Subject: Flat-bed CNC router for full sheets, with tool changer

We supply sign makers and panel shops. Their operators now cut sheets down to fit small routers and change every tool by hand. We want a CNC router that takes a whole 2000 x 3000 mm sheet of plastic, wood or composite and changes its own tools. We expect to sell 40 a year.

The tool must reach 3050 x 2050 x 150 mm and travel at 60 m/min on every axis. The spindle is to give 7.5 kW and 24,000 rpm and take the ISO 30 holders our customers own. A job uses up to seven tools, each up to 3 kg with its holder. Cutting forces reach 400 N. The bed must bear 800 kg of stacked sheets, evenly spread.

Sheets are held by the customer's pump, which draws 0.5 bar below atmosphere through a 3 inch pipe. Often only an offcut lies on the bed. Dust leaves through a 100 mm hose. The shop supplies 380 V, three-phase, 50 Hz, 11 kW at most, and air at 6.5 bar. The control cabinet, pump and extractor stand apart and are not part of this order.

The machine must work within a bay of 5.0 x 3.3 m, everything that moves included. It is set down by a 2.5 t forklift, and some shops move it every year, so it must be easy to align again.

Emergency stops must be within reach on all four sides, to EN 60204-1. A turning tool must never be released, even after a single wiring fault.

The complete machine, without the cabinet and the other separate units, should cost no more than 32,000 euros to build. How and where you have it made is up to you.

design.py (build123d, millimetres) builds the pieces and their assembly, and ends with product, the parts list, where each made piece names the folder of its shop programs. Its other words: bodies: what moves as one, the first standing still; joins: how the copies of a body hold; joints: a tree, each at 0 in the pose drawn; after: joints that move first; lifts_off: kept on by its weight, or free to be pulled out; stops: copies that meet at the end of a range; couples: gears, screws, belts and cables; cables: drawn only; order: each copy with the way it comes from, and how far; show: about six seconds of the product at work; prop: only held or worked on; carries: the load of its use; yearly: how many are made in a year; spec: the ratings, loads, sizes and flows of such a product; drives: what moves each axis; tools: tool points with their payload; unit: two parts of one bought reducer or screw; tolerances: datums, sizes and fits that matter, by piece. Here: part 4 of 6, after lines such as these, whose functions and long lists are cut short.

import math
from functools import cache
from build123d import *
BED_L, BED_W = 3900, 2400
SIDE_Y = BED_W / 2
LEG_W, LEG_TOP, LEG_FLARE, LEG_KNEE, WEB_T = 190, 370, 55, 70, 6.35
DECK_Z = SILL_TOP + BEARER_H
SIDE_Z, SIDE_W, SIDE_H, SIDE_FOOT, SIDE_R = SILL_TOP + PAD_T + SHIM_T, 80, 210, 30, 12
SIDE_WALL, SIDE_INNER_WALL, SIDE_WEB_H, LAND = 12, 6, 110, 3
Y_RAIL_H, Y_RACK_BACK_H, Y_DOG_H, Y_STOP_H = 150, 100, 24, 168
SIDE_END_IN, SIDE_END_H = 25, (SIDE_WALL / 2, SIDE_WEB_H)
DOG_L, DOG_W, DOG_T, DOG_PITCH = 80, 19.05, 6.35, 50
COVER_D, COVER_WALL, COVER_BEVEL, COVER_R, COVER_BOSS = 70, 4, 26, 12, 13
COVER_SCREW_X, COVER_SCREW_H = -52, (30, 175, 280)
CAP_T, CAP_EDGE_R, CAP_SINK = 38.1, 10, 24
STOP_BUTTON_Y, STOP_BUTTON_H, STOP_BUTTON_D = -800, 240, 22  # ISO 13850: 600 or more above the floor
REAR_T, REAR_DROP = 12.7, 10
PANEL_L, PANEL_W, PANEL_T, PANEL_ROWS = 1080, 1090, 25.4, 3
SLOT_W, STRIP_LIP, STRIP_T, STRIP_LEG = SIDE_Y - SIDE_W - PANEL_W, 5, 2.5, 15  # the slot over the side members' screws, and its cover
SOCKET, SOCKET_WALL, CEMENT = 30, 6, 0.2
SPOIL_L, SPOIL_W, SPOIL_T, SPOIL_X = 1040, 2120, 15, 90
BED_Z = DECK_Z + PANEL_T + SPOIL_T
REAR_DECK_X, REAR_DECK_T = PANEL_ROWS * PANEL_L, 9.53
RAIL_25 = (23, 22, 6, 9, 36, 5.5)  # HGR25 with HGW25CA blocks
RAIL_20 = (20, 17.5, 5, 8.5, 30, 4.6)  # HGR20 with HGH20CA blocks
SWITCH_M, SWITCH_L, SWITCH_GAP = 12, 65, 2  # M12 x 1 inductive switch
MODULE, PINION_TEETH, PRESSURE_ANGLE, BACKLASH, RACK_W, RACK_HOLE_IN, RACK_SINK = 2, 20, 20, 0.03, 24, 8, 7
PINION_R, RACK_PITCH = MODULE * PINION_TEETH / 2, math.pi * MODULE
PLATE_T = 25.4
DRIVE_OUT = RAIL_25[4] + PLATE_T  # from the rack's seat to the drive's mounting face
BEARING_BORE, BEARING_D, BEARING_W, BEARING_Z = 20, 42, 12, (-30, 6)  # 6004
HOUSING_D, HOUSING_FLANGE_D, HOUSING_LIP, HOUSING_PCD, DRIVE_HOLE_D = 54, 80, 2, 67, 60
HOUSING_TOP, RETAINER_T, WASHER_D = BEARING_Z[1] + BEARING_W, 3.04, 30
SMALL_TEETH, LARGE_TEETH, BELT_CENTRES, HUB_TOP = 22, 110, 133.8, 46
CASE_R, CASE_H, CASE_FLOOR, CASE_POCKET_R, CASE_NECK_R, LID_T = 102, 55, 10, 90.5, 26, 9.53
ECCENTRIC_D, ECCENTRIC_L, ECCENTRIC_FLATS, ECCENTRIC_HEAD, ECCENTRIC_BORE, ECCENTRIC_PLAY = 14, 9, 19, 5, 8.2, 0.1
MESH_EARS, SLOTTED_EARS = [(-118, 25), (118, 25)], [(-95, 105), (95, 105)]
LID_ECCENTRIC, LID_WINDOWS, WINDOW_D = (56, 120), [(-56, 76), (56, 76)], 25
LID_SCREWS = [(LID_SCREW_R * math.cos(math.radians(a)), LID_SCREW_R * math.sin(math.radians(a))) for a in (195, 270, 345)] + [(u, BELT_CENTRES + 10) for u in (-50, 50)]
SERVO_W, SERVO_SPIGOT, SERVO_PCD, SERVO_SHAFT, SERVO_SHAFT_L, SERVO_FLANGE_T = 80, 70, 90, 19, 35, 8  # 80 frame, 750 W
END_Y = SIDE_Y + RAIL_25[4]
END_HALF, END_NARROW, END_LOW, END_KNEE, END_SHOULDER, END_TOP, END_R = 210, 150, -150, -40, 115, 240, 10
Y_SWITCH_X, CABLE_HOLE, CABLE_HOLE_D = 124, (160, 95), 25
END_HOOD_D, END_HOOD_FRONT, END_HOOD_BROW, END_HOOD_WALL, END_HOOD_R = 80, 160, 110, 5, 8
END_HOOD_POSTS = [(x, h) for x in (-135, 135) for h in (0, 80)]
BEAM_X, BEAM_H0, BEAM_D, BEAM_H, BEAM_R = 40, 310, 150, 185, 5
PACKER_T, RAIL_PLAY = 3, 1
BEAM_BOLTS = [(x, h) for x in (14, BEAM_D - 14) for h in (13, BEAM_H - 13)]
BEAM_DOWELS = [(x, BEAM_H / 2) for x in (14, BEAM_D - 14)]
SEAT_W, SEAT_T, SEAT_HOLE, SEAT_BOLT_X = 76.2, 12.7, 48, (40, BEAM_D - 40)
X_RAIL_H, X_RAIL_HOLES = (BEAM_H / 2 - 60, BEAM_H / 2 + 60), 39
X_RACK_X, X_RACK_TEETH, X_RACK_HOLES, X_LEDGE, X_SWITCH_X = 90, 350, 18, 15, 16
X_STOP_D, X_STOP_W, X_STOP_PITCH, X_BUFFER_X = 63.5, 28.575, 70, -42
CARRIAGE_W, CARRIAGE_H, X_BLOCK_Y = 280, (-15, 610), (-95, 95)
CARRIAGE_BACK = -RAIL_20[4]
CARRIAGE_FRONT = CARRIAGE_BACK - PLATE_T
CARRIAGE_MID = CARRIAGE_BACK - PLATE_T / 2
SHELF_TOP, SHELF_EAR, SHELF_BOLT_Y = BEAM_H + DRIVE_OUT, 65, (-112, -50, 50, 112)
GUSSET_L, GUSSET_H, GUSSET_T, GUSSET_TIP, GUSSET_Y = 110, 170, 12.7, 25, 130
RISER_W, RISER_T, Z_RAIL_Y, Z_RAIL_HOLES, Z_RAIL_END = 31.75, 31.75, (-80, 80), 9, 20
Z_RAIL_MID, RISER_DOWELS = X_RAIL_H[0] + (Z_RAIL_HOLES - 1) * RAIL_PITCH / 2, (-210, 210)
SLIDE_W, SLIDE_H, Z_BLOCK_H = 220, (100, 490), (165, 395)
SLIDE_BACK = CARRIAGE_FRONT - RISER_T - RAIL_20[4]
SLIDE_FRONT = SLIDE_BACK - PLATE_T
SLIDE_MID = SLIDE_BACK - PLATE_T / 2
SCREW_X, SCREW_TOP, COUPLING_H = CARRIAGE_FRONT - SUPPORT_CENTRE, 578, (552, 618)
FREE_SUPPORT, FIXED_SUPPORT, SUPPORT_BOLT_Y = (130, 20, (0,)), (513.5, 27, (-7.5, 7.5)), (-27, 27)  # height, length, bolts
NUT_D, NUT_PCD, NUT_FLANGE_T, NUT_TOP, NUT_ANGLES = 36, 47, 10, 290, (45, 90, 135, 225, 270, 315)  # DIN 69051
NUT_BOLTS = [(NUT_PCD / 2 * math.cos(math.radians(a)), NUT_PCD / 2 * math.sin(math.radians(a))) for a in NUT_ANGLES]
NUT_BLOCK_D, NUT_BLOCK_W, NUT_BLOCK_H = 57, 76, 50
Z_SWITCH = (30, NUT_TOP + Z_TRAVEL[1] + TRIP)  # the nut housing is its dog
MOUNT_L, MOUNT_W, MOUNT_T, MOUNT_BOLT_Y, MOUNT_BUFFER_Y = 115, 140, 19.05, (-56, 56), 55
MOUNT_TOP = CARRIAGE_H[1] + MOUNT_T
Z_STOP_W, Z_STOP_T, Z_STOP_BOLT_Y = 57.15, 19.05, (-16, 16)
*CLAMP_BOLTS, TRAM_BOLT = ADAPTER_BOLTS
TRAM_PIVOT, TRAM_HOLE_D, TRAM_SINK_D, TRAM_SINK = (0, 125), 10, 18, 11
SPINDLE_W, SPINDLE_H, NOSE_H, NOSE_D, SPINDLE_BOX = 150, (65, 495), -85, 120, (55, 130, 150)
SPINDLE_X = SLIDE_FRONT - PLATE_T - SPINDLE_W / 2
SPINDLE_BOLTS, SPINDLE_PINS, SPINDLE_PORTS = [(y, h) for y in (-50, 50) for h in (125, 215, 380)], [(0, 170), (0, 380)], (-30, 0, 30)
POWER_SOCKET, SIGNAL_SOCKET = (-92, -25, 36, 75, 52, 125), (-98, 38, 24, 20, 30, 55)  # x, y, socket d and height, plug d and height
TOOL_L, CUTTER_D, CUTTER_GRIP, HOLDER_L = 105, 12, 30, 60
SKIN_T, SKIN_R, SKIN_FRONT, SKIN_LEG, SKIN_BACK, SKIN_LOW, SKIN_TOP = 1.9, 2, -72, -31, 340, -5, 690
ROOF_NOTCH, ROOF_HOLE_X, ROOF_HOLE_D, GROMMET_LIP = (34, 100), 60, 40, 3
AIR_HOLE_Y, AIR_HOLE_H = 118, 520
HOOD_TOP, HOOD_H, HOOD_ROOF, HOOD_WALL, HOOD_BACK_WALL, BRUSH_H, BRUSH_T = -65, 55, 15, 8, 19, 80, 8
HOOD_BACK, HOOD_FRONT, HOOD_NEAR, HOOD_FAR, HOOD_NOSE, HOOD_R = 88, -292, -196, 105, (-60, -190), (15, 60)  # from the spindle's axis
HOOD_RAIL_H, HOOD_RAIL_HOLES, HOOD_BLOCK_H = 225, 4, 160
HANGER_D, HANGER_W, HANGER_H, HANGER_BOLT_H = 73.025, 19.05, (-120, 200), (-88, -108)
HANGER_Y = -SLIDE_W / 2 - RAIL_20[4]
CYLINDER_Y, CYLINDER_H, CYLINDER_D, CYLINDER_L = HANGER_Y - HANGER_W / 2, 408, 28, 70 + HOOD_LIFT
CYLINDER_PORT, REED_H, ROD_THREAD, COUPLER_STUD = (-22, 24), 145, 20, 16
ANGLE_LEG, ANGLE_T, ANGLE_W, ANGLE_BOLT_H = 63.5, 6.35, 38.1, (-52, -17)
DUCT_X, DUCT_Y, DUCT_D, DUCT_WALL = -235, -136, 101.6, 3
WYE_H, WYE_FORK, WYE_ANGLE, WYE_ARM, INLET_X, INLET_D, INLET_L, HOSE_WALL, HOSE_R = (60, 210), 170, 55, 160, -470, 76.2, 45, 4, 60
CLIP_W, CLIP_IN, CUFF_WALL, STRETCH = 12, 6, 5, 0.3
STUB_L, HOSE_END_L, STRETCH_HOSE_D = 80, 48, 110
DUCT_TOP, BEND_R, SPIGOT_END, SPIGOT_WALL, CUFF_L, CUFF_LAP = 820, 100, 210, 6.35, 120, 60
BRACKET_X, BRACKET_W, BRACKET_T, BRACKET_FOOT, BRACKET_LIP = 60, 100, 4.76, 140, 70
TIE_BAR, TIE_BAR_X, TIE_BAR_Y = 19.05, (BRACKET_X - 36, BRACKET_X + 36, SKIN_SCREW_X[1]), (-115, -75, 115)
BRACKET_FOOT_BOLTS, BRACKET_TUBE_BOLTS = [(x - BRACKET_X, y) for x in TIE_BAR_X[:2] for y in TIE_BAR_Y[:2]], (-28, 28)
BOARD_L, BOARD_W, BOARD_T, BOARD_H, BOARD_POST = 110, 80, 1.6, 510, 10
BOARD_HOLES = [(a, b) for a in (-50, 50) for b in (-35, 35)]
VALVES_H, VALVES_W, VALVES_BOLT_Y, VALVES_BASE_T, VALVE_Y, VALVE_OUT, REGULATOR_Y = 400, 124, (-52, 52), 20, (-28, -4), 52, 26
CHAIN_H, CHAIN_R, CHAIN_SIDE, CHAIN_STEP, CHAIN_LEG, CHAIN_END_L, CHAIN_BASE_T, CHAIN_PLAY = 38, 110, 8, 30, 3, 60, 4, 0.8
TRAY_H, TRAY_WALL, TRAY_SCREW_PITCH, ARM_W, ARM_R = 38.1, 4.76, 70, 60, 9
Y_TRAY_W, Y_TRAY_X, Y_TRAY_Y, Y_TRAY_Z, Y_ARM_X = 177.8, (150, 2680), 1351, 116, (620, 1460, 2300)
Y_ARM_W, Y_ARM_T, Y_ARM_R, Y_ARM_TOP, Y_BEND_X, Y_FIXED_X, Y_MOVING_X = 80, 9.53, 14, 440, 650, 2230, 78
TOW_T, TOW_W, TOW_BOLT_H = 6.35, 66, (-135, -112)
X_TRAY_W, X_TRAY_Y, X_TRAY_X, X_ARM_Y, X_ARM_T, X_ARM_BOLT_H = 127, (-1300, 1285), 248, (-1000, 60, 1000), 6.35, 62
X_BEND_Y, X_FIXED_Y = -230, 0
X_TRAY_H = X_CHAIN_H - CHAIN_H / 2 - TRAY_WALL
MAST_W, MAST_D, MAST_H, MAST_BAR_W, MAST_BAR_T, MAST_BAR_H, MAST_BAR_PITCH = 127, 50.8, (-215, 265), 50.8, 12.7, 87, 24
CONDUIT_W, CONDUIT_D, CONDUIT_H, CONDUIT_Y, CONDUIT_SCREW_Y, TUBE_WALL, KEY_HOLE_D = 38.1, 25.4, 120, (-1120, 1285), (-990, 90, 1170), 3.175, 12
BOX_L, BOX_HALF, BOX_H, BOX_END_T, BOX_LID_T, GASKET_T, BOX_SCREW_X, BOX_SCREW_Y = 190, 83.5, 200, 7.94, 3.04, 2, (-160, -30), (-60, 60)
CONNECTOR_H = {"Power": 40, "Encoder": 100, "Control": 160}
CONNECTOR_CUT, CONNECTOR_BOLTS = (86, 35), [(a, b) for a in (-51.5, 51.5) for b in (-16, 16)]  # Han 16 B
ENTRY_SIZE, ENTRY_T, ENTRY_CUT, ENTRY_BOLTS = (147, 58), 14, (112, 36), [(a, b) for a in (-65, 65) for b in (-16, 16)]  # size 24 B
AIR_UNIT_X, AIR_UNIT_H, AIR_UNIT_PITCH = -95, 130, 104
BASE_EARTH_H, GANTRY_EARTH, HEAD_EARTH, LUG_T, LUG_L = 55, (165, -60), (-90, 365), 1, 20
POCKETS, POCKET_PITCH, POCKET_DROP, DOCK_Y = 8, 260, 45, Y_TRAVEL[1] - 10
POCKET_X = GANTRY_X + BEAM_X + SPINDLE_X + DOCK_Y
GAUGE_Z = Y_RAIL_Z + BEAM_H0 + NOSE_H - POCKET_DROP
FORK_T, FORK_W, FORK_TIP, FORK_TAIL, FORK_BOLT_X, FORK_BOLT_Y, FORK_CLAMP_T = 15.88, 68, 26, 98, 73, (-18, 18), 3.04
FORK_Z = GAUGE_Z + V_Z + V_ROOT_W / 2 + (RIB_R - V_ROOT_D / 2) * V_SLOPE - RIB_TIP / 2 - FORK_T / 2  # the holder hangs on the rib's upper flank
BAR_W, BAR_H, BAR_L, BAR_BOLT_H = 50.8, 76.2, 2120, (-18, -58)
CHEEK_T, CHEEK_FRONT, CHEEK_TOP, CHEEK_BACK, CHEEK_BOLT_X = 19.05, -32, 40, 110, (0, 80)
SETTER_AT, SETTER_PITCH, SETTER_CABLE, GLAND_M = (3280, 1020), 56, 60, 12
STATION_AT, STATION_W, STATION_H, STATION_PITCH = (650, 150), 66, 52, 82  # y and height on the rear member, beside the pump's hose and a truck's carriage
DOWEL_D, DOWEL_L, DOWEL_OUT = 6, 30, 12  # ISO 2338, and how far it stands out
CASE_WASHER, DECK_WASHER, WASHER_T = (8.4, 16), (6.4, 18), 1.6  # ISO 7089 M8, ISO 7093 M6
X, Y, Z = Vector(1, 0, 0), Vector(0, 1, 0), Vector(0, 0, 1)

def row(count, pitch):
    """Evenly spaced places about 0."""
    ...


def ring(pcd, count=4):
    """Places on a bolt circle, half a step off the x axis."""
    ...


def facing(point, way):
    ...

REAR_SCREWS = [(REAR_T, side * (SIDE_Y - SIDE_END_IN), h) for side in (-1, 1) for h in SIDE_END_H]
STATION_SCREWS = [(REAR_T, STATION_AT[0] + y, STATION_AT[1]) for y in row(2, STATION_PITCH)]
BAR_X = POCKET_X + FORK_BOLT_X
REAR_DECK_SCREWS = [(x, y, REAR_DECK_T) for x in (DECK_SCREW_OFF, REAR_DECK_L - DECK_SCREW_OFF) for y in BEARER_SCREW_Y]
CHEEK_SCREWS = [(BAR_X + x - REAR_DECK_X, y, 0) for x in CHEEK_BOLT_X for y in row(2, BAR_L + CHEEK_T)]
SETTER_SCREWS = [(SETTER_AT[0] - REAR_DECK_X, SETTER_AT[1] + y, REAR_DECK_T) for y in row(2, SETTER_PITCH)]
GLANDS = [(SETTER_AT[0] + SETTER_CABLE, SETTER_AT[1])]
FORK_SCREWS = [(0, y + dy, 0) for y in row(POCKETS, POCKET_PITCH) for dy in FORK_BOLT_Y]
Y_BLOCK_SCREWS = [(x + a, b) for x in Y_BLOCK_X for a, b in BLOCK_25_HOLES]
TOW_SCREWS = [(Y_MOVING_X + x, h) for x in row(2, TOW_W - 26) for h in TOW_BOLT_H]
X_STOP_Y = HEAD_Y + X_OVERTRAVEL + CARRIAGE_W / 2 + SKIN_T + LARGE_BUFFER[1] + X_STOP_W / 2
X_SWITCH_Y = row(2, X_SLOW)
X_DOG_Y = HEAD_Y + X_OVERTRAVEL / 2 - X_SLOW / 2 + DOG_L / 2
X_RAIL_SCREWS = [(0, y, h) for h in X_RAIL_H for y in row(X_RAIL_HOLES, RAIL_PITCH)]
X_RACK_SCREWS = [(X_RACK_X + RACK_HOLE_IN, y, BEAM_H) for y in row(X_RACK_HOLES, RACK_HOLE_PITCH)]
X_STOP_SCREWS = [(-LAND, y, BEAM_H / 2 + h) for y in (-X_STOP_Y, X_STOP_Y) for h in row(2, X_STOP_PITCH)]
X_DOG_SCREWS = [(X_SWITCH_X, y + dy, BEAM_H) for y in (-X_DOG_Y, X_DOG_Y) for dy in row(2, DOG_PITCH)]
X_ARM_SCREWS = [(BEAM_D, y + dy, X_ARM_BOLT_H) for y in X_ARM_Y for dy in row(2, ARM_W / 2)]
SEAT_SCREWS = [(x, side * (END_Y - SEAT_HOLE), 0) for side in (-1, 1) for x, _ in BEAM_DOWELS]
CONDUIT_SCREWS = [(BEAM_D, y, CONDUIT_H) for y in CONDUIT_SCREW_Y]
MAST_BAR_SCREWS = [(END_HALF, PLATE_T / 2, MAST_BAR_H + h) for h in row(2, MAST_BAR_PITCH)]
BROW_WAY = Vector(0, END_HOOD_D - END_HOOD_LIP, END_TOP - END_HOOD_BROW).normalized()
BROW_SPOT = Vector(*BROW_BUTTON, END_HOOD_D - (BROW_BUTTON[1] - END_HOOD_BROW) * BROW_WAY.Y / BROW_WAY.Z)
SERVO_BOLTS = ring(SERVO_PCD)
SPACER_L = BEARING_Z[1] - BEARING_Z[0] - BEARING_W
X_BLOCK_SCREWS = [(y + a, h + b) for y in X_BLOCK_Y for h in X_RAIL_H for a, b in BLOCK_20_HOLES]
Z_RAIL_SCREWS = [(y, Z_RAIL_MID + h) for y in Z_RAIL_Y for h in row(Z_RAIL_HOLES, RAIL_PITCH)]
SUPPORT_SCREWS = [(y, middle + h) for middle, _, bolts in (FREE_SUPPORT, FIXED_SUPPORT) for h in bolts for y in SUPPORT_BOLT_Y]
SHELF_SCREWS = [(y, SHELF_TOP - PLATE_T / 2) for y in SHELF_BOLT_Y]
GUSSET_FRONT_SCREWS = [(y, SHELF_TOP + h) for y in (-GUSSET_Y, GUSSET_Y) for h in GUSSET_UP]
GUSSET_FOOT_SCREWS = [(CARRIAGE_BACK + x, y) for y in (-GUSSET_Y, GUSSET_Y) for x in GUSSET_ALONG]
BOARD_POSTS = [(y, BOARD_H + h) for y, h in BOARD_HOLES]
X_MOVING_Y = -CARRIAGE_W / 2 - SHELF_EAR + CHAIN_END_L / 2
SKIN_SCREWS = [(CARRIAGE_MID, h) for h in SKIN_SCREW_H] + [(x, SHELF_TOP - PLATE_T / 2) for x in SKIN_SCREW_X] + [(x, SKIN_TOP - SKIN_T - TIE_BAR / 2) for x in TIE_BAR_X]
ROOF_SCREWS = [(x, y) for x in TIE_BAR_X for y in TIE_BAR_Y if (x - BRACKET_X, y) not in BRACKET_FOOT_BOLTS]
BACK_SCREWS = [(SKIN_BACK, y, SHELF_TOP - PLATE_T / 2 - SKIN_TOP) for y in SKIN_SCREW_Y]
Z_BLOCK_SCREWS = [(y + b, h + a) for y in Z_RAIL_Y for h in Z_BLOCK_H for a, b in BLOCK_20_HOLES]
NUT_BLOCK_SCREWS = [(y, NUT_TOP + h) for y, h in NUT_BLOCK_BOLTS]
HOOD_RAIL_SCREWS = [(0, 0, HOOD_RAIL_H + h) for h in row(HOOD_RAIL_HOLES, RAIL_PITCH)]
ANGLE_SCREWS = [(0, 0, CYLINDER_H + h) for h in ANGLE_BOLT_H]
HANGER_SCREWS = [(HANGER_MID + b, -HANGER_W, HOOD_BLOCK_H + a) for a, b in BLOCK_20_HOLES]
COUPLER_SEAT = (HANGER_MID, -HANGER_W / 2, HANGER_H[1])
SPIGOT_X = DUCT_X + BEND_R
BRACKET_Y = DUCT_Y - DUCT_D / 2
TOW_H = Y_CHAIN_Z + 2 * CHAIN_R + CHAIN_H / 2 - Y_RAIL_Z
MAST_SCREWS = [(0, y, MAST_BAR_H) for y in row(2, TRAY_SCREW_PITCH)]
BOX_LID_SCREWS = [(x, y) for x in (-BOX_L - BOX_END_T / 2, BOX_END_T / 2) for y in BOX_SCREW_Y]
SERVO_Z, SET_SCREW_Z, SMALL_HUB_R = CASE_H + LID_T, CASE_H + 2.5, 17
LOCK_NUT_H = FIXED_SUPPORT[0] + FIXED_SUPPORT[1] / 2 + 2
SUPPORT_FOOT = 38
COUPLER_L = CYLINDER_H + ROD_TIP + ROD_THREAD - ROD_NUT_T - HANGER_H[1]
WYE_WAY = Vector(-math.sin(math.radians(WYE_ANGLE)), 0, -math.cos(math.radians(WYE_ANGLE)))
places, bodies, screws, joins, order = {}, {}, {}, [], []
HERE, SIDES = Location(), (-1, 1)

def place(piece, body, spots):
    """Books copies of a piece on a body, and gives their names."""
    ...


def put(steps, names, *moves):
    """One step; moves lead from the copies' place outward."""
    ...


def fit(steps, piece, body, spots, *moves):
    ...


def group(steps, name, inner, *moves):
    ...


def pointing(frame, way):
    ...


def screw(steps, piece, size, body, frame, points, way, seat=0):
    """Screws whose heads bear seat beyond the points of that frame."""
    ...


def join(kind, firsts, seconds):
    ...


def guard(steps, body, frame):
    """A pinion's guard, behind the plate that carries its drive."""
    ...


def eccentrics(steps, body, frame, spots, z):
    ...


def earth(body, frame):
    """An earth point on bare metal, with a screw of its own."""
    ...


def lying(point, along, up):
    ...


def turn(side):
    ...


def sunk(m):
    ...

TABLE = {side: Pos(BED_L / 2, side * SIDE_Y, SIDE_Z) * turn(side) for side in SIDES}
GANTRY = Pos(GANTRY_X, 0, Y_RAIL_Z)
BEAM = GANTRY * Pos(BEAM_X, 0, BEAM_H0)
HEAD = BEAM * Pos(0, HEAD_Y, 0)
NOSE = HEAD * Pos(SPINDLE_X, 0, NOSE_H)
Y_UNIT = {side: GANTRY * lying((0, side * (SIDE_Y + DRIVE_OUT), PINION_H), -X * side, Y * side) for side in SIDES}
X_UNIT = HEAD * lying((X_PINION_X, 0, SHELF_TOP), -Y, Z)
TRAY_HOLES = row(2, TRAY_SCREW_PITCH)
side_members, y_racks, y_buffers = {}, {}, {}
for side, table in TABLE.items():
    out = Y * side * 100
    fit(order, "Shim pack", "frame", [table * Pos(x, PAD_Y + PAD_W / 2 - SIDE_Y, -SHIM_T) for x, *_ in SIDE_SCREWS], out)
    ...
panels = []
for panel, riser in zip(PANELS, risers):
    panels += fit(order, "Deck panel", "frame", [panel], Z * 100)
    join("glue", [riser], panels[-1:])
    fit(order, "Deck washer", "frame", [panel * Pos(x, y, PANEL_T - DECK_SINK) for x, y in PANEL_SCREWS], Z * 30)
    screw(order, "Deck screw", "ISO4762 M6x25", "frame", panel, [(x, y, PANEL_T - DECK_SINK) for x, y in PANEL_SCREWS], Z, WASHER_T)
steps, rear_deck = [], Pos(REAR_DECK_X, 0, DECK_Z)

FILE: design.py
screw(steps, "Cheek screw", "ISO4762 M8x25", "frame", rear_deck, CHEEK_SCREWS, -Z)
fit(steps, "Rack bar", "frame", [Pos(BAR_X, 0, FORK_Z)], Z * 150)
for side in SIDES:
    screw(steps, "Bar screw", "ISO4762 M8x35", "frame", HERE, [(BAR_X, side * BAR_L / 2, FORK_Z + h) for h in BAR_BOLT_H], Y * side, CHEEK_T)
group(order, "tool rack", steps, Z * 200)
screw(order, "Rear deck screw", "ISO7380 M6x16", "frame", rear_deck, REAR_DECK_SCREWS, Z)
POCKET_Y = row(POCKETS, POCKET_PITCH)
forks = fit(order, "Tool fork", "frame", [Pos(POCKET_X, y, FORK_Z) for y in POCKET_Y], Z * 50)
fit(order, "Fork clamp", "frame", [Pos(BAR_X, y, FORK_Z + FORK_T) for y in POCKET_Y], Z * 50)
screw(order, "Fork screw", "ISO7380 M6x30", "frame", Pos(BAR_X, 0, FORK_Z), FORK_SCREWS, Z, FORK_T + FORK_CLAMP_T)
fit(order, "Tool setter", "frame", [Pos(*SETTER_AT, DECK_Z + REAR_DECK_T)], Z * 150)
screw(order, "Setter screw", "ISO7380 M5x16", "frame", rear_deck, SETTER_SCREWS, Z, 8)
fit(order, "Gland", "frame", [Pos(x, y, DECK_Z + REAR_DECK_T) for x, y in GLANDS], Z * 50)
for side in SIDES:
    join("rests", fit(order, "Slot cover", "frame", [Pos(0, side * (PANEL_W + SLOT_W / 2), DECK_Z + PANEL_T)], Z * 50), side_members[side] + panels[SIDES.index(side)::2])
rear = Pos(BED_L, 0, SIDE_Z)
fit(order, "Rear member", "frame", [rear], X * 100)
screw(order, "Rear screw", "ISO7380 M6x25", "frame", rear, REAR_SCREWS, X)
fit(order, "Stop station", "frame", [rear * lying((REAR_T, *STATION_AT), -Z, X)], X * 100)
screw(order, "Station screw", "ISO4762 M5x16", "frame", rear, STATION_SCREWS, X, 8)

steps, STOP_BUTTON = [], Vector(-COVER_D, STOP_BUTTON_Y, LEG_TOP + STOP_BUTTON_H)
fit(steps, "Front cover", "frame", [Pos(0, 0, LEG_TOP)], Z * 100)
fit(steps, "Stop button", "frame", [facing(STOP_BUTTON, -X)], -X * 50)
fit(steps, "Stop contacts", "frame", [facing(STOP_BUTTON + X * COVER_WALL, -X)], X * 80)
for side, cap in zip(SIDES, ("Near cap", "Far cap")):
    fit(steps, cap, "frame", [Pos(0, side * (SIDE_Y - CAP_T), LEG_TOP)], Y * side * 50)
    screw(steps, "Cap screw", "ISO4762 M6x45", "frame", HERE, [(COVER_SCREW_X, side * SIDE_Y, LEG_TOP + h) for h in COVER_SCREW_H], Y * side, sunk(6))
group(order, "front cover", steps, -X * 100)
screw(order, "Front cover screw", "ISO4762 M6x60", "frame", HERE, [(-COVER_D, side * (SIDE_Y - SIDE_END_IN), SIDE_Z + h) for side in SIDES for h in SIDE_END_H], -X, -CAP_SINK)

# Gantry
end_plates = {}
for side, plate in zip(SIDES, ("Near end plate", "Far end plate")):
    steps, end, out = [], GANTRY * Pos(0, side * END_Y, 0), Y * side
    end_plates[side] = fit(steps, plate, "gantry", [end], out * 100)
    fit(steps, "Beam seat", "gantry", [BEAM * Pos(BEAM_D / 2, side * END_Y, 0) * turn(side)], -out * 100)
    screw(steps, "Seat screw", "ISO4762 M8x25", "gantry", end, [(BEAM_X + x, 0, BEAM_H0 - SEAT_HOLE) for x in SEAT_BOLT_X], -out, SEAT_T)
    guard(steps, "gantry", Y_UNIT[side])
    if side > 0:
        tow_arm = end * Pos(Y_MOVING_X, 0, TOW_H)
        fit(steps, "Tow arm", "gantry", [tow_arm], -Z * 200)
        screw(steps, "Tow arm screw", "ISO7380 M6x16", "gantry", end, [(x, 0, h) for x, h in TOW_SCREWS], -Y, TOW_T)
    else:
        join("snap", fit(steps, "Cable bush", "gantry", [end * facing((CABLE_HOLE[0], -PLATE_T, CABLE_HOLE[1]), out)], out * 50), end_plates[side])
    group(order, plate.lower(), steps, out * 300)
    screw(order, "Y block screw", "ISO4762 M8x30", "gantry", end, [(x, side * PLATE_T, h) for x, h in Y_BLOCK_SCREWS], out, sunk(8))
    switch = end * facing((side * Y_SWITCH_X, side * (DOG_T + SWITCH_GAP - RAIL_25[4]), Y_DOG_H - Y_RAIL_H), out)
    fit(order, "Home switch", "gantry", [switch], out * 100)
    fit(order, "Switch nut", "gantry", [switch * Pos(0, 0, DRIVE_OUT - DOG_T - SWITCH_GAP)], out * 50)
GANTRY_LUG = earth("gantry", GANTRY * lying((GANTRY_EARTH[0], END_Y + PLATE_T, GANTRY_EARTH[1]), -Z, Y))

steps = []
fit(steps, "Beam", "gantry", [BEAM], Z * 100)
fit(steps, "X rail", "gantry", [BEAM * lying((0, 0, h), Y, -X) for h in X_RAIL_H], -X * 50)
screw(steps, "X rail screw", "ISO4762 M5x16", "gantry", BEAM, X_RAIL_SCREWS, -X, RAIL_20[1] - RAIL_20[3])
X_RACK = BEAM * lying((X_RACK_X, 0, BEAM_H), -Y, Z)
x_rack = fit(steps, "X rack", "gantry", [X_RACK], Z * 50)
screw(steps, "Rack screw", "ISO4762 M6x25", "gantry", BEAM, X_RACK_SCREWS, Z, RACK_W - RACK_SINK)
fit(steps, "Switch dog", "gantry", [BEAM * lying((X_SWITCH_X, y, BEAM_H), Y, Z) for y in (-X_DOG_Y, X_DOG_Y)], Z * 50)
screw(steps, "Dog screw", "ISO10642 M5x16", "gantry", BEAM, X_DOG_SCREWS, Z, DOG_T)
for y in X_BLOCK_Y:
    fit(steps, "Guide block", "carriage", [HEAD * lying((0, y, h), Y if y > 0 else -Y, -X) for h in X_RAIL_H], Y * 400)
group(order, "beam", steps, Z * 250)
for side in SIDES:
    out = Y * side
    fit(order, "Beam packer", "gantry", [BEAM * Pos(0, side * (END_Y - PACKER_T / 2), 0)], Z * 250)
    join("press", end_plates[side], fit(order, "Beam dowel", "gantry", [BEAM * facing((x, side * (END_Y - 20), h), out) for x, h in BEAM_DOWELS], out * 60))
    screw(order, "Beam screw", "ISO4762 M10x40", "gantry", BEAM, [(x, side * (END_Y + PLATE_T), h) for x, h in BEAM_BOLTS], out, sunk(10))
screw(order, "Seat screw", "ISO4762 M8x25", "gantry", BEAM, SEAT_SCREWS, -Z, SEAT_T)

# Carriage
carriage_face = lambda spots: [(CARRIAGE_FRONT, y, h) for y, h in spots]
carriage = fit(order, "Carriage plate", "carriage", [HEAD * Pos(CARRIAGE_BACK, 0, 0)], -X * 200)
screw(order, "Guide block screw", "ISO4762 M5x25", "carriage", HEAD, carriage_face(X_BLOCK_SCREWS), -X, sunk(5))
join("snap", fit(order, "Cable bush", "carriage", [HEAD * facing((CARRIAGE_FRONT, side * AIR_HOLE_Y, AIR_HOLE_H), -X) for side in SIDES], -X * 50), carriage)
steps = []
fit(steps, "Drive shelf", "carriage", [HEAD * Pos(0, 0, SHELF_TOP)], Z * 50)
fit(steps, "Shelf gusset", "carriage", [HEAD * Pos(CARRIAGE_BACK, side * GUSSET_Y, SHELF_TOP) for side in SIDES], Z * 50)
screw(steps, "Gusset screw", "ISO4762 M6x30", "carriage", HEAD, [(x, y, SHELF_TOP - PLATE_T) for x, y in GUSSET_FOOT_SCREWS], -Z, sunk(6))
guard(steps, "carriage", X_UNIT * Rot(0, 0, 180))
group(order, "shelf", steps, Z * 450)
screw(order, "Shelf screw", "ISO4762 M8x35", "carriage", HEAD, carriage_face(SHELF_SCREWS), -X, sunk(8))
screw(order, "Gusset screw", "ISO4762 M6x30", "carriage", HEAD, carriage_face(GUSSET_FRONT_SCREWS), -X, sunk(6))
HEAD_LUG = earth("carriage", HEAD * lying((CARRIAGE_BACK, *HEAD_EARTH), -Z, X))
X_SWITCHES = [HEAD * Pos(X_SWITCH_X, y, BEAM_H + DOG_T + SWITCH_GAP) for y in X_SWITCH_Y]
fit(order, "Home switch", "carriage", X_SWITCHES, Z * 100)
fit(order, "Switch nut", "carriage", [HEAD * Pos(X_SWITCH_X, y, SHELF_TOP) for y in X_SWITCH_Y], Z * 50)

# Three rack drives: name, body, axis, frame, rack, the rack's place, and the side of the pinion on which it lies
DRIVES = [(f"Y {name}", "gantry", "Y", Y_UNIT[side], y_racks[side][0], TABLE[side], 1) for side, name in zip(SIDES, ("near", "far"))]
DRIVES.append(("X", "carriage", "X", X_UNIT, x_rack[0], X_RACK, -1))
drive_joints, drive_couples, servos = [], [], {}
for name, body, axis, unit, rack, rack_place, hand in DRIVES:
    steps, pinion, rotor, up = [], f"{name} pinion", f"{name} rotor", pointing(unit, Z)
    shaft = unit * Rot(0, 0, hand * (90 - math.degrees((unit.inverse() * rack_place).position.X / PINION_R)))
    motor = unit * Pos(0, BELT_CENTRES, 0)
    fit(steps, "Belt case", body, [unit], up * 100)
    housing = fit(steps, "Bearing housing", body, [unit], up * 100)
    rings = []
    for z in BEARING_Z:
        if rings:
            fit(steps, "Outer spacer", body, [unit * Pos(0, 0, z - SPACER_L)], up * 100)
            fit(steps, "Inner spacer", pinion, [unit * Pos(0, 0, z - SPACER_L)], up * 100)
        rings.append(place("Bearing outer ring", body, [unit * Pos(0, 0, z)]) + place("Bearing inner ring", pinion, [unit * Pos(0, 0, z)]))
        put(steps, rings[-1], up * 100)
    fit(steps, "Bearing retainer", body, [unit * Pos(0, 0, HOUSING_TOP)], up * 60)
    screw(steps, "Housing screw", "ISO4762 M5x20", body, unit, [(u, v, HOUSING_TOP) for u, v in ring(HOUSING_PCD)], Z, RETAINER_T)
    gear = fit(steps, "Pinion shaft", pinion, [shaft], -up * 100)
    join("press", gear, [inner for _, inner in rings])
    join("press", housing, [outer for outer, _ in rings])
    fit(steps, "Key", pinion, [shaft], pointing(shaft, X) * 8, up * 50)
    large = fit(steps, "Large pulley", pinion, [shaft], up * 60)
    fit(steps, "End washer", pinion, [unit * Pos(0, 0, HUB_TOP)], up * 30)
    screw(steps, "Pulley screw", "ISO7380 M8x20", pinion, unit, [(0, 0, HUB_TOP)], Z, RETAINER_T)
    belt = fit(steps, "Belt", body, [unit], up * 50)
    bench = []
    servos[name] = place("Servo", body, [motor * Pos(0, 0, SERVO_Z)]) + place("Servo rotor", rotor, [motor * Pos(0, 0, SERVO_Z)])
    put(bench, servos[name], up * 50)
    small = fit(bench, "Small pulley", rotor, [motor], -up * 60)
    screw(bench, "Set screw", "ISO4026 M4x5", rotor, motor, [(SMALL_HUB_R, 0, SET_SCREW_Z)], X)
    lid = fit(bench, "Case lid", body, [unit * Pos(0, 0, CASE_H)], -up * 60)
    screw(bench, "Servo screw", "ISO4762 M6x16", body, motor, [(u, v, SERVO_Z) for u, v in SERVO_BOLTS], Z, SERVO_FLANGE_T)
    group(steps, f"{name} motor", bench, -pointing(unit, Y) * 12, up * 60)
    eccentrics(steps, body, unit, [LID_ECCENTRIC], SERVO_Z)
    screw(steps, "Lid screw", "ISO7380 M5x20", body, unit, [(u, v, SERVO_Z) for u, v in LID_SCREWS], Z)
    join("press", lid, fit(steps, "Window plug", body, [unit * Pos(u, v, SERVO_Z) for u, v in LID_WINDOWS], up * 30))
    group(order, f"{name} drive", steps, up * 450)
    eccentrics(order, body, unit, MESH_EARS, CASE_FLOOR)
    fit(order, "Case washer", body, [unit * Pos(u, v, CASE_FLOOR) for u, v in SLOTTED_EARS], up * 60)
    screw(order, "Case screw", "ISO4762 M8x25", body, unit, [(u, v, CASE_FLOOR) for u, v in SLOTTED_EARS], Z, WASHER_T)
    degrees_a_mm = math.degrees(1 / PINION_R) * hand * pointing(unit, X).dot(X if axis == "Y" else Y)
    drive_joints += [{"name": joint, "type": "hinge", "on": body, "moves": joint, "at": frame.position, "axis": up} for joint, frame in ((pinion, unit), (rotor, motor * Pos(0, 0, SERVO_Z + 50)))]
    drive_couples += [{"follows": pinion, "drive": axis, "ratio": degrees_a_mm, "between": [gear[0], rack]}, {"follows": rotor, "drive": pinion, "between": small + large, "belt": belt[0]}]

END_HOODS = {side: GANTRY * lying((0, side * (END_Y + PLATE_T), 0), -X * side, Y * side) for side in SIDES}
BROW_CONTACTS = lying(BROW_SPOT - BROW_WAY * END_HOOD_WALL, X, BROW_WAY)
for side, hood in END_HOODS.items():
    steps, out, press = [], Y * side, pointing(hood, BROW_WAY)
    fit(order, "End hood post", "gantry", [hood * Pos(x, h, 0) for x, h in END_HOOD_POSTS], out * 50)
    fit(steps, "End hood", "gantry", [hood], out * 50)
    fit(steps, "Stop button", "gantry", [hood * lying(BROW_SPOT, X, BROW_WAY)], press * 50)
    fit(steps, "Stop contacts", "gantry", [hood * BROW_CONTACTS], -press * 80)
    group(order, f"end hood {SIDES.index(side) + 1}", steps, out * 250)
    screw(order, "End hood screw", "ISO7380 M6x16", "gantry", hood, [(x, h, END_HOOD_D) for x, h in END_HOOD_POSTS], Z)

# Z axis
for y in Z_RAIL_Y:
    steps, seat = [], HEAD * lying((CARRIAGE_FRONT, y, Z_RAIL_MID), Z, -X)
    riser = fit(steps, "Rail riser", "carriage", [seat], -X * 50)
    join("press", riser, fit(steps, "Dowel", "carriage", [seat * Pos(x, 0, -DOWEL_OUT) for x in RISER_DOWELS], -X * 60))
    group(order, f"{riser[0]} with its dowels", steps, -X * 50)
fit(order, "Z rail", "carriage", [HEAD * lying((CARRIAGE_FRONT - RISER_T, y, Z_RAIL_MID), Z, -X) for y in Z_RAIL_Y], -X * 50)
screw(order, "Z rail screw", "ISO4762 M5x50", "carriage", HEAD, carriage_face(Z_RAIL_SCREWS), -X, RISER_T + RAIL_20[1] - RAIL_20[3])
for h in Z_BLOCK_H:
    fit(order, "Guide block", "slide", [HEAD * lying((CARRIAGE_FRONT - RISER_T, y, h), -Z if h == Z_BLOCK_H[0] else Z, -X) for y in Z_RAIL_Y], Z * 550)
steps, on_screw = [], lambda h: HEAD * Pos(SCREW_X, 0, h)
ball_screw = place("Ball screw", "Z screw", [on_screw(0)]) + place("Ball nut", "slide", [on_screw(NUT_TOP)])
put(steps, ball_screw, Z * 50)
fit(steps, "Nut housing", "slide", [on_screw(NUT_TOP)], -Z * 200)
screw(steps, "Nut screw", "ISO4762 M6x20", "slide", on_screw(NUT_TOP), [(x, y, NUT_FLANGE_T) for x, y in NUT_BOLTS], Z)
for name, kind, way in (("Free support", FREE_SUPPORT, -Z), ("Fixed support", FIXED_SUPPORT, Z)):
    support = place(name, "carriage", [on_screw(kind[0])]) + place(name + " race", "Z screw", [on_screw(kind[0])])
    put(steps, support, way * 100)
    join("press", support[1:], ball_screw[:1])
fit(steps, "Lock nut", "Z screw", [on_screw(LOCK_NUT_H)], Z * 70)
fit(steps, "Screw key", "Z screw", [on_screw(0)], X * 20)
group(order, "ball screw", steps, -X * 100)
screw(order, "Support screw", "ISO4762 M5x45", "carriage", HEAD, carriage_face(SUPPORT_SCREWS), -X, SUPPORT_FOOT)
coupling = fit(order, "Coupling", "Z screw", [on_screw(COUPLING_H[0])], Z * 80)
fit(order, "Motor mount", "carriage", [on_screw(CARRIAGE_H[1])], Z * 50)
screw(order, "Mount screw", "ISO4762 M8x25", "carriage", HEAD, [(CARRIAGE_MID, y, MOUNT_TOP) for y in MOUNT_BOLT_Y], Z, sunk(8))
servos["Z"] = place("Brake servo", "carriage", [on_screw(MOUNT_TOP) * Rot(0, 0, 90)]) + place("Brake servo rotor", "Z screw", [on_screw(MOUNT_TOP)])
put(order, servos["Z"], Z * 150)
join("clamp", coupling, [ball_screw[0], servos["Z"][1]])
screw(order, "Brake servo screw", "ISO4762 M6x20", "carriage", on_screw(MOUNT_TOP), [(u, v, SERVO_FLANGE_T) for u, v in SERVO_BOLTS], Z)
fit(order, "Z stop", "carriage", [HEAD * Pos(CARRIAGE_BACK, 0, CARRIAGE_H[0])], -Z * 50)
screw(order, "Z stop screw", "ISO4762 M8x35", "carriage", HEAD, [(CARRIAGE_MID, y, CARRIAGE_H[0]) for y in Z_STOP_BOLT_Y], -Z, Z_STOP_T)
z_buffers = [fit(order, "Buffer", "carriage", [HEAD * facing((SLIDE_MID, y, h), way)], way * 40)[0] for y, h, way in ((0, CARRIAGE_H[0], Z), (MOUNT_BUFFER_Y, CARRIAGE_H[1], -Z))]
Z_SWITCH_AT = HEAD * facing((SLIDE_BACK + NUT_BLOCK_D + SWITCH_GAP, *Z_SWITCH), X)
fit(order, "Home switch", "carriage", [Z_SWITCH_AT], X * 70)
fit(order, "Switch nut", "carriage", [HEAD * facing((CARRIAGE_BACK, *Z_SWITCH), X)], X * 50)

slide_face = lambda spots, x=SLIDE_FRONT: [(x, y, h) for y, h in spots]
slide = fit(order, "Slide plate", "slide", [HEAD * Pos(SLIDE_BACK, 0, 0)], -X * 100)
screw(order, "Guide block screw", "ISO4762 M5x25", "slide", HEAD, slide_face(Z_BLOCK_SCREWS), -X, sunk(5))
screw(order, "Nut housing screw", "ISO4762 M6x30", "slide", HEAD, slide_face(NUT_BLOCK_SCREWS), -X, sunk(6))
join("press", slide, fit(order, "Dowel", "slide", [HEAD * facing((SLIDE_FRONT + DOWEL_L / 2, *TRAM_PIVOT), -X)], -X * 50))
steps, ADAPTER_FRONT = [], SLIDE_FRONT - PLATE_T
spindle = place("Spindle", "slide", [NOSE]) + place("Spindle shaft", "spindle", [NOSE])
put(steps, spindle, Z * 100)
join("press", spindle[:1], fit(steps, "Dowel", "slide", [HEAD * facing((ADAPTER_FRONT + DOWEL_OUT, y, h), -X) for y, h in SPINDLE_PINS], X * 60))
fit(steps, "Spindle plate", "slide", [HEAD * Pos(SLIDE_FRONT, 0, 0)], X * 50)
screw(steps, "Spindle screw", "ISO4762 M8x30", "slide", HEAD, slide_face(SPINDLE_BOLTS), X, sunk(8))
group(order, "spindle", steps, -X * 300)
fit(order, "Eccentric", "slide", [HEAD * lying((ADAPTER_FRONT, *TRAM_BOLT), Z, -X)], -X * 30)
screw(order, "Tram screw", "ISO4762 M8x45", "slide", HEAD, slide_face([TRAM_BOLT], ADAPTER_FRONT), -X, ECCENTRIC_HEAD)
fit(order, "Case washer", "slide", [HEAD * facing(spot, -X) for spot in slide_face(CLAMP_BOLTS, ADAPTER_FRONT + TRAM_SINK)], -X * 30)
screw(order, "Spindle plate screw", "ISO4762 M8x35", "slide", HEAD, slide_face(CLAMP_BOLTS, ADAPTER_FRONT + TRAM_SINK), -X, WASHER_T)
PLUGS = [HEAD * Pos(SPINDLE_X + x, y, SPINDLE_H[1] + height) for x, y, _, height, *_ in (POWER_SOCKET, SIGNAL_SOCKET)]
for piece, plug in zip(("Power plug", "Signal plug"), PLUGS):
    fit(order, piece, "slide", [plug], Z * 40)
holder = fit(order, "Tool holder", "spindle", [NOSE], -Z * 75, -X * 200)
join("clamp", holder, spindle[1:])  # the drawbar pulls it into the taper by its stud, and lets it go for a change

# Dust hood. It runs on a rail of its own and sinks by its weight, so that it rides on its brush over a short tool; the cylinder only lifts it.
SLIDE_EDGE = HEAD * Pos(SLIDE_MID, -SLIDE_W / 2, 0)
fit(order, "Hood rail", "slide", [SLIDE_EDGE * lying((0, 0, HOOD_RAIL_H), Z, -Y)], -Y * 80)
screw(order, "Hood rail screw", "ISO4762 M5x20", "slide", SLIDE_EDGE, HOOD_RAIL_SCREWS, -Y, RAIL_20[1] - RAIL_20[3])
fit(order, "Guide block", "hood", [SLIDE_EDGE * lying((0, 0, HOOD_BLOCK_H), -Z, -Y)], Z * 240, -Y * 80)
steps, on_duct = [], lambda h, x=DUCT_X: HEAD * Pos(x, DUCT_Y, h)
dust_hood = fit(steps, "Dust hood", "hood", [HEAD * Pos(SPINDLE_X, 0, HOOD_TOP)], Z * 100)
hood_tube = fit(steps, "Hood tube", "hood", [on_duct(HOOD_TOP - HOOD_ROOF)], Z * 50)
inlet = fit(steps, "Inlet tube", "hood", [on_duct(HOOD_TOP - HOOD_ROOF, INLET_X)], Z * 50)
join("glue", dust_hood, hood_tube + inlet)
hanger = HEAD * Pos(SPINDLE_X + HOOD_BACK, HANGER_Y, 0)
fit(steps, "Hood hanger", "hood", [hanger], X * 50)
screw(steps, "Hanger screw", "ISO4762 M8x90", "hood", HEAD, [(SPINDLE_X + HOOD_BACK, HANGER_Y - HANGER_W / 2, h) for h in HANGER_BOLT_H], X, HANGER_D)
group(order, "hood", steps, -Z * 85, -X * 500)
screw(order, "Hood block screw", "ISO4762 M5x25", "hood", hanger, HANGER_SCREWS, -Y)
cutter_at = Pos(0, 0, -TOOL_L)
cutter = fit(order, "Cutter", "spindle", [NOSE * cutter_at], -Z * 35, -X * 500)
join("clamp", holder, cutter)
for piece, way in (("Brush", -X * 500), ("Back brush", X * 900)):
    join("glue", dust_hood, fit(order, piece, "hood", [HEAD * Pos(SPINDLE_X, 0, HOOD_TOP - HOOD_H)], -Z * 10, way))  # by self-adhesive hook-and-loop tape, so that it can be changed
fit(order, "Rod coupler", "hood", [hanger * Pos(COUPLER_SEAT)], Z * 40)
fit(order, "Cylinder bracket", "slide", [SLIDE_EDGE * Pos(0, 0, CYLINDER_H)], -Y * 80)
screw(order, "Cylinder screw", "ISO4762 M5x16", "slide", SLIDE_EDGE, ANGLE_SCREWS, -Y, ANGLE_T)
CYLINDER = HEAD * Pos(SLIDE_MID, CYLINDER_Y, CYLINDER_H)
steps, cylinder = [], place("Lift cylinder", "slide", [CYLINDER]) + place("Lift rod", "hood", [CYLINDER])
put(steps, cylinder, Z * 220)
fit(steps, "Rod nut", "hood", [hanger * Pos(COUPLER_SEAT) * Pos(0, 0, COUPLER_L)], -Z * 40)  # jammed against the coupler
fit(steps, "Flow control", "slide", [CYLINDER], -Y * 30)
fit(order, "Cylinder nut", "slide", [CYLINDER * facing((0, 0, -ANGLE_T), -Z)], -Z * 25, -Y * 80)
group(order, "lift", steps, Z * 220)
join("clamp", cylinder[:1], fit(order, "Hood switch", "slide", [CYLINDER * Pos(0, 0, REED_H)], Z * 100))
steps = []
hose = fit(steps, "Inlet hose", "hood", [on_duct(WYE_FORK)], WYE_WAY * 50)
for clip, way in ((on_duct(WYE_FORK) * lying(WYE_WAY * (WYE_ARM - SOCKET + CLIP_IN), WYE_WAY.cross(Y), WYE_WAY), -WYE_WAY), (on_duct(HOOD_TOP + CLIP_IN, INLET_X), -Z)):
    join("clamp", fit(steps, "Hose clip", "hood", [clip], way * 40), hose)
wye = fit(steps, "Duct wye", "hood", [on_duct(WYE_FORK)], -WYE_WAY * 150)
group(order, "wye", steps, Z * 60, -Y * 200)
join("press", hose, wye + inlet)  # stretched over both, under its clips


def hose_end(steps, body, fitting, socket):
    """A stub in a fitting's socket, and on it a cuff of the stretch hose under its clip; gives where the hose begins."""
    out, seat = pointing(socket, Z), socket * Pos(0, 0, STUB_L - HOSE_END_L)
    stub = fit(steps, "Hose stub", body, [socket], out * 50)
    cuff = fit(steps, "Hose end", body, [seat], out * 60)
    join("glue", fitting, stub)
    join("press", cuff, stub)
    join("clamp", cuff, fit(steps, "Cuff clip", body, [seat * Pos(0, 0, CLIP_IN)], out * 60))
    return body, (socket * Pos(0, 0, STUB_L)).position, out


join("glue", wye, hood_tube)
HOSE_FOOT = hose_end(order, "hood", wye, on_duct(WYE_H[1] - SOCKET) * lying((0, 0, 0), Y, Z))

# Board, valves and cable chains
BOARD = HEAD * lying((CARRIAGE_BACK + BOARD_POST, 0, BOARD_H), Y, X)
fit(order, "Board post", "carriage", [HEAD * facing((CARRIAGE_BACK, y, h), X) for y, h in BOARD_POSTS], X * 30)
fit(order, "Interface board", "carriage", [BOARD], X * 50)
screw(order, "Board screw", "ISO4762 M3x8", "carriage", BOARD, [(a, b, BOARD_T) for a, b in BOARD_HOLES], Z)
fit(order, "Valve block", "carriage", [HEAD * Pos(CARRIAGE_BACK, 0, VALVES_H)], X * 30, Z * 300)
screw(order, "Valve block screw", "ISO4762 M5x30", "carriage", HEAD, [(CARRIAGE_BACK, y, VALVES_H) for y in VALVES_BOLT_Y], X, VALVES_BASE_T)

X_TRAY, Y_TRAY = BEAM * Pos(X_TRAY_X, 0, X_TRAY_H) * Rot(0, 0, 90), Pos(0, Y_TRAY_Y, Y_TRAY_Z)
X_CHAIN_END = HEAD * Pos(X_TRAY_X, X_MOVING_Y, SHELF_TOP) * Rot(0, 0, 90)
Y_CHAIN_END = GANTRY * Pos(Y_MOVING_X, Y_TRAY_Y, TOW_H) * Rot(180, 0, 0)
CONDUIT = BEAM * Pos(BEAM_D, 0, CONDUIT_H)
conduit = fit(order, "Beam conduit", "gantry", [CONDUIT], X * 300)
screw(order, "Conduit screw", "ISO7380 M6x10", "gantry", BEAM, CONDUIT_SCREWS, X, TUBE_WALL)
for side, y in zip(SIDES, CONDUIT_Y):
    join("press", conduit, fit(order, "Conduit liner", "gantry", [CONDUIT * lying((CONDUIT_D / 2, y, 0), X, Y * side)], Y * side * 30))
FAR_END, MAST = GANTRY * Pos(0, END_Y, 0), GANTRY * Pos(END_HALF + MAST_BAR_T, Y_TRAY_Y, 0)
fit(order, "Mast bar", "gantry", [FAR_END * Pos(END_HALF, 0, 0)], X * 100)
screw(order, "Mast bar screw", "ISO4762 M6x25", "gantry", FAR_END, MAST_BAR_SCREWS, X, MAST_BAR_T)
mast = fit(order, "Cable mast", "gantry", [MAST], X * 100)
screw(order, "Mast screw", "ISO7380 M6x14", "gantry", MAST, MAST_SCREWS, X, TUBE_WALL)
for side, h in zip(SIDES, MAST_H):
    join("press", mast, fit(order, "Mast liner", "gantry", [MAST * lying((MAST_D / 2, 0, h), X, Z * side)], Z * side * 30))
fit(order, "Tray arm", "gantry", [BEAM * Pos(BEAM_D, y, X_TRAY_H) for y in X_ARM_Y], X * 200)
screw(order, "Tray arm screw", "ISO7380 M6x14", "gantry", BEAM, X_ARM_SCREWS, X, X_ARM_T)
fit(order, "X tray", "gantry", [X_TRAY], Z * 20, X * 200)
screw(order, "Tray screw", "ISO10642 M5x10", "gantry", X_TRAY, [(x, y, TRAY_WALL) for x in X_ARM_Y for y in TRAY_HOLES], Z)
BOX = Y_TRAY * Pos(Y_TRAY_X[1], 0, TRAY_WALL)
fit(order, "Y tray", "frame", [Y_TRAY * Pos(Y_TRAY_X[1], 0, 0)], Y * 200)
screw(order, "Tray screw", "ISO10642 M5x10", "frame", Y_TRAY, [(x, y, TRAY_WALL) for x in Y_ARM_X for y in TRAY_HOLES], Z)
CHAINS = {"X": (X_TRAY, "gantry", X_FIXED_Y, X_BEND_Y, X_CHAIN_END, "carriage", X_TRAY_W), "Y": (Y_TRAY, "frame", Y_FIXED_X, Y_BEND_X, Y_CHAIN_END, "gantry", Y_TRAY_W)}
for axis, (track, fixed, fixed_at, bend_at, moving_end, moving, _) in CHAINS.items():
    for body, frame, piece, size in ((fixed, track * Pos(fixed_at, 0, TRAY_WALL), "Chain end bolt", "ISO7380 M5x16"), (moving, moving_end, "Chain end screw", "ISO7380 M5x10")):
        fit(order, f"{axis} chain end", body, [frame], pointing(frame, Z) * 60)
        screw(order, piece, size, body, frame, [(0, y, CHAIN_BASE_T) for y in TRAY_HOLES], Z)
    fit(order, "Chain end nut", fixed, [track * facing((fixed_at, y, 0), -Z) for y in TRAY_HOLES], -Z * 30)
    fit(order, f"{axis} chain bend", f"{axis} chain", [track * Pos(bend_at, 0, TRAY_WALL + CHAIN_H / 2 + CHAIN_R)], Z * 40, pointing(track, Y) * (200 if axis == "Y" else -200))

steps = []
floor, box_side = fit(steps, "Connector box", "frame", [BOX], Z * 50), fit(steps, "Box side", "frame", [BOX], Y * 50)
join("weld", floor, box_side)
join("weld", floor + box_side, fit(steps, "Connector plate", "frame", [BOX], X * 50) + fit(steps, "Entry plate", "frame", [BOX * Pos(-BOX_L - BOX_END_T, 0, 0)], -X * 50))
for kind, h in CONNECTOR_H.items():
    outside, inside = BOX * Pos(BOX_END_T, 0, h), BOX * Pos(-BOX_L - BOX_END_T, 0, h)
    fit(steps, f"{kind} connector", "frame", [outside], X * 50)
    screw(steps, "Connector screw", "ISO4762 M4x10", "frame", outside, [(0, a, b) for a, b in CONNECTOR_BOLTS], X, 4)
    fit(steps, f"{kind} entry", "frame", [inside], -X * 50)
    screw(steps, "Entry screw", "ISO4762 M4x20", "frame", inside, [(0, a, b) for a, b in ENTRY_BOLTS], -X, ENTRY_T)
fit(steps, "Air unit", "frame", [BOX * Pos(AIR_UNIT_X, BOX_HALF, AIR_UNIT_H)], Y * 50)
screw(steps, "Air unit screw", "ISO7380 M5x10", "frame", BOX, [(AIR_UNIT_X + x, BOX_HALF - SKIN_T, AIR_UNIT_H) for x in row(2, AIR_UNIT_PITCH)], -Y)
group(order, "connector box", steps, Z * 60, Y * 250)
screw(order, "Box screw", "ISO7380 M4x6", "frame", BOX, [(x, y, SKIN_T) for x in BOX_SCREW_X for y in BOX_SCREW_Y], Z)
steps, lid = [], BOX * Pos(0, 0, BOX_H + GASKET_T)
join("glue", fit(steps, "Box lid", "frame", [lid], Z * 30), fit(steps, "Box gasket", "frame", [BOX * Pos(0, 0, BOX_H)], -Z * 30))
group(order, "box lid", steps, Z * 60)
screw(order, "Box lid screw", "ISO7380 M4x12", "frame", lid, [(x, y, BOX_LID_T) for x, y in BOX_LID_SCREWS], Z)

# Carriage cover and upper duct
steps, ROOF = [], HEAD * Pos(0, 0, SKIN_TOP)
roof = fit(steps, "Cover roof", "carriage", [ROOF], Z * 50)
fit(steps, "Tie bar", "carriage", [ROOF * Pos(x, 0, -SKIN_T) for x in TIE_BAR_X], -Z * 50)
screw(steps, "Cover screw", "ISO7380 M5x12", "carriage", ROOF, [(x, y, 0) for x, y in ROOF_SCREWS], Z)
join("snap", fit(steps, "Grommet", "carriage", [ROOF * Pos(ROOF_HOLE_X, 0, 0)], Z * 20), roof)
fit(steps, "Hose bracket", "carriage", [ROOF * Pos(BRACKET_X, 0, 0)], Z * 50)
screw(steps, "Bracket screw", "ISO7380 M5x16", "carriage", ROOF, [(BRACKET_X + x, y, BRACKET_T) for x, y in BRACKET_FOOT_BOLTS], Z)
group(order, "cover roof", steps, X * 450)
screw(order, "Cover screw", "ISO7380 M5x12", "carriage", ROOF, BACK_SCREWS, X)
cover_sides = []
for side, piece in zip(SIDES, ("Near cover side", "Far cover side")):
    cover_sides += fit(order, piece, "carriage", [HEAD * Pos(0, side * (CARRIAGE_W + SKIN_T) / 2, 0)], Y * side * 75)
    screw(order, "Cover screw", "ISO7380 M5x12", "carriage", HEAD, [(x, side * CARRIAGE_W / 2, h) for x, h in SKIN_SCREWS], Y * side, SKIN_T)
x_buffers = []
for side in SIDES:
    steps = []
    fit(steps, "X stop", "gantry", [BEAM * Pos(-LAND, side * X_STOP_Y, BEAM_H / 2)], -X * 50)
    x_buffers += fit(steps, "Large buffer", "gantry", [BEAM * facing((X_BUFFER_X, side * (X_STOP_Y - X_STOP_W / 2), BEAM_H / 2), -Y * side)], -Y * side * 30)
    group(order, f"X stop with {x_buffers[-1]}", steps, -X * 600)
screw(order, "X stop screw", "ISO4762 M8x75", "gantry", BEAM, X_STOP_SCREWS, -X, X_STOP_D)
steps = []
duct_bend = fit(steps, "Duct bend", "carriage", [on_duct(DUCT_TOP)], Z * 150)
HOSE_HEAD = hose_end(steps, "carriage", duct_bend, on_duct(DUCT_TOP - BEND_R) * lying((0, 0, 0), -Y, -Z))
group(order, "duct bend", steps, Z * 250)
spigot = fit(order, "Hose spigot", "carriage", [on_duct(DUCT_TOP, SPIGOT_X)], X * 400)
join("glue", duct_bend, spigot)
screw(order, "Spigot screw", "ISO7380 M5x10", "carriage", HEAD, [(BRACKET_X + x, BRACKET_Y, DUCT_TOP) for x in BRACKET_TUBE_BOLTS], -Y, BRACKET_T)
cuff_at = HEAD * lying((SPIGOT_END - CUFF_LAP, DUCT_Y, DUCT_TOP), Z, X) * Rot(0, 0, 180)
cuff = fit(order, "Hose cuff", "carriage", [cuff_at], X * 100)
join("press", cuff, spigot)  # stretched over it, under its clip
join("clamp", cuff, fit(order, "Cuff clip", "carriage", [cuff_at * Pos(0, 0, CLIP_IN)], X * 150))

# The porous spoilboards are glued to the deck's lands and sealed at their edges. They lie wholly within an 80 skimming cutter's reach,
# so the machine skims them, and mills them off down to the deck when they are used up.
spoilboards = []
for k in range(PANEL_ROWS):
    spoilboards += fit(order, "Spoilboard", "frame", [Pos(SPOIL_X + (k + 0.5) * SPOIL_L, 0, DECK_Z + PANEL_T)], Z * 20, -X * 3400)
    join("glue", spoilboards[-1:], panels[2 * k:2 * k + 2])

# The tools in the rack; the last pocket is that of the tool in the spindle. The sheets only lie on the bed.
for y, fork in zip(POCKET_Y[:-1], forks):
    steps, pocket = [], Pos(POCKET_X, y, GAUGE_Z)
    parked = fit(steps, "Tool holder", "frame", [pocket], Z * 50)
    join("clamp", parked, fit(steps, "Cutter", "frame", [pocket * cutter_at], -Z * 50))
    group(order, f"tool for {fork}", steps, -X * 70, Z * 150)
    join("snap", parked, [fork])
for piece, (x, y, angle), board, way in (("Work sheet", (550, 460, 0), 0, -X), ("Offcut", (650, -605, 0), 0, -X), ("Work sheet", (2600, -130, 90), 2, -Y)):
    join("rests", fit(order, piece, "frame", [Pos(x, y, BED_Z) * Rot(0, 0, angle)], Z * 10, way * 2000), [spoilboards[board]])


# ---------------------------------------------------------------- Cables and air lines

cables = []
POWER, ENCODER, TRUNK, SPINDLE_LEAD, SENSOR, FIELD, AIR, PILOT, EARTH = 9, 7, 10, 14, 4, 5, 8, 6, 4  # diameters
RUBBER, BLUE, GREY, GREEN = "black rubber", "#2f6fc4 plastic", "grey plastic", "#7ab028 plastic"


def on(body, frame, *corners, radius=None):
    return [(body, (frame * Pos(corner)).position, radius) for corner in corners]


def cable(d, corners, finish=RUBBER):
    """Lays a cable from corner to corner, with bends of 3.2 diameters unless a corner has its own."""
    ways = [(b[1] - a[1]).normalized() for a, b in zip(corners, corners[1:])]
    through = [[*corners[0][:2], ways[0]]]
    for (body, point, radius), arrive, leave in zip(corners[1:], ways, ways[1:]):
        reach = (radius or 3.2 * d) * math.tan(math.radians(arrive.get_angle(leave)) / 2)
        for spot, way in ((point - arrive * reach, arrive), (point + leave * reach, leave)):
            if (spot - through[-1][1]).length > 1:
                through.append([body, spot, way])
    cables.append({"d": d, "finish": finish, "through": through + [[*corners[-1][:2], ways[-1]]]})


def lanes(sizes, gap):
    """Places side by side about 0."""
    widths = list(sizes.values())
    return {name: sum(widths[:k]) + widths[k] / 2 + k * gap - (sum(widths) + (len(widths) - 1) * gap) / 2 for k, name in enumerate(sizes)}
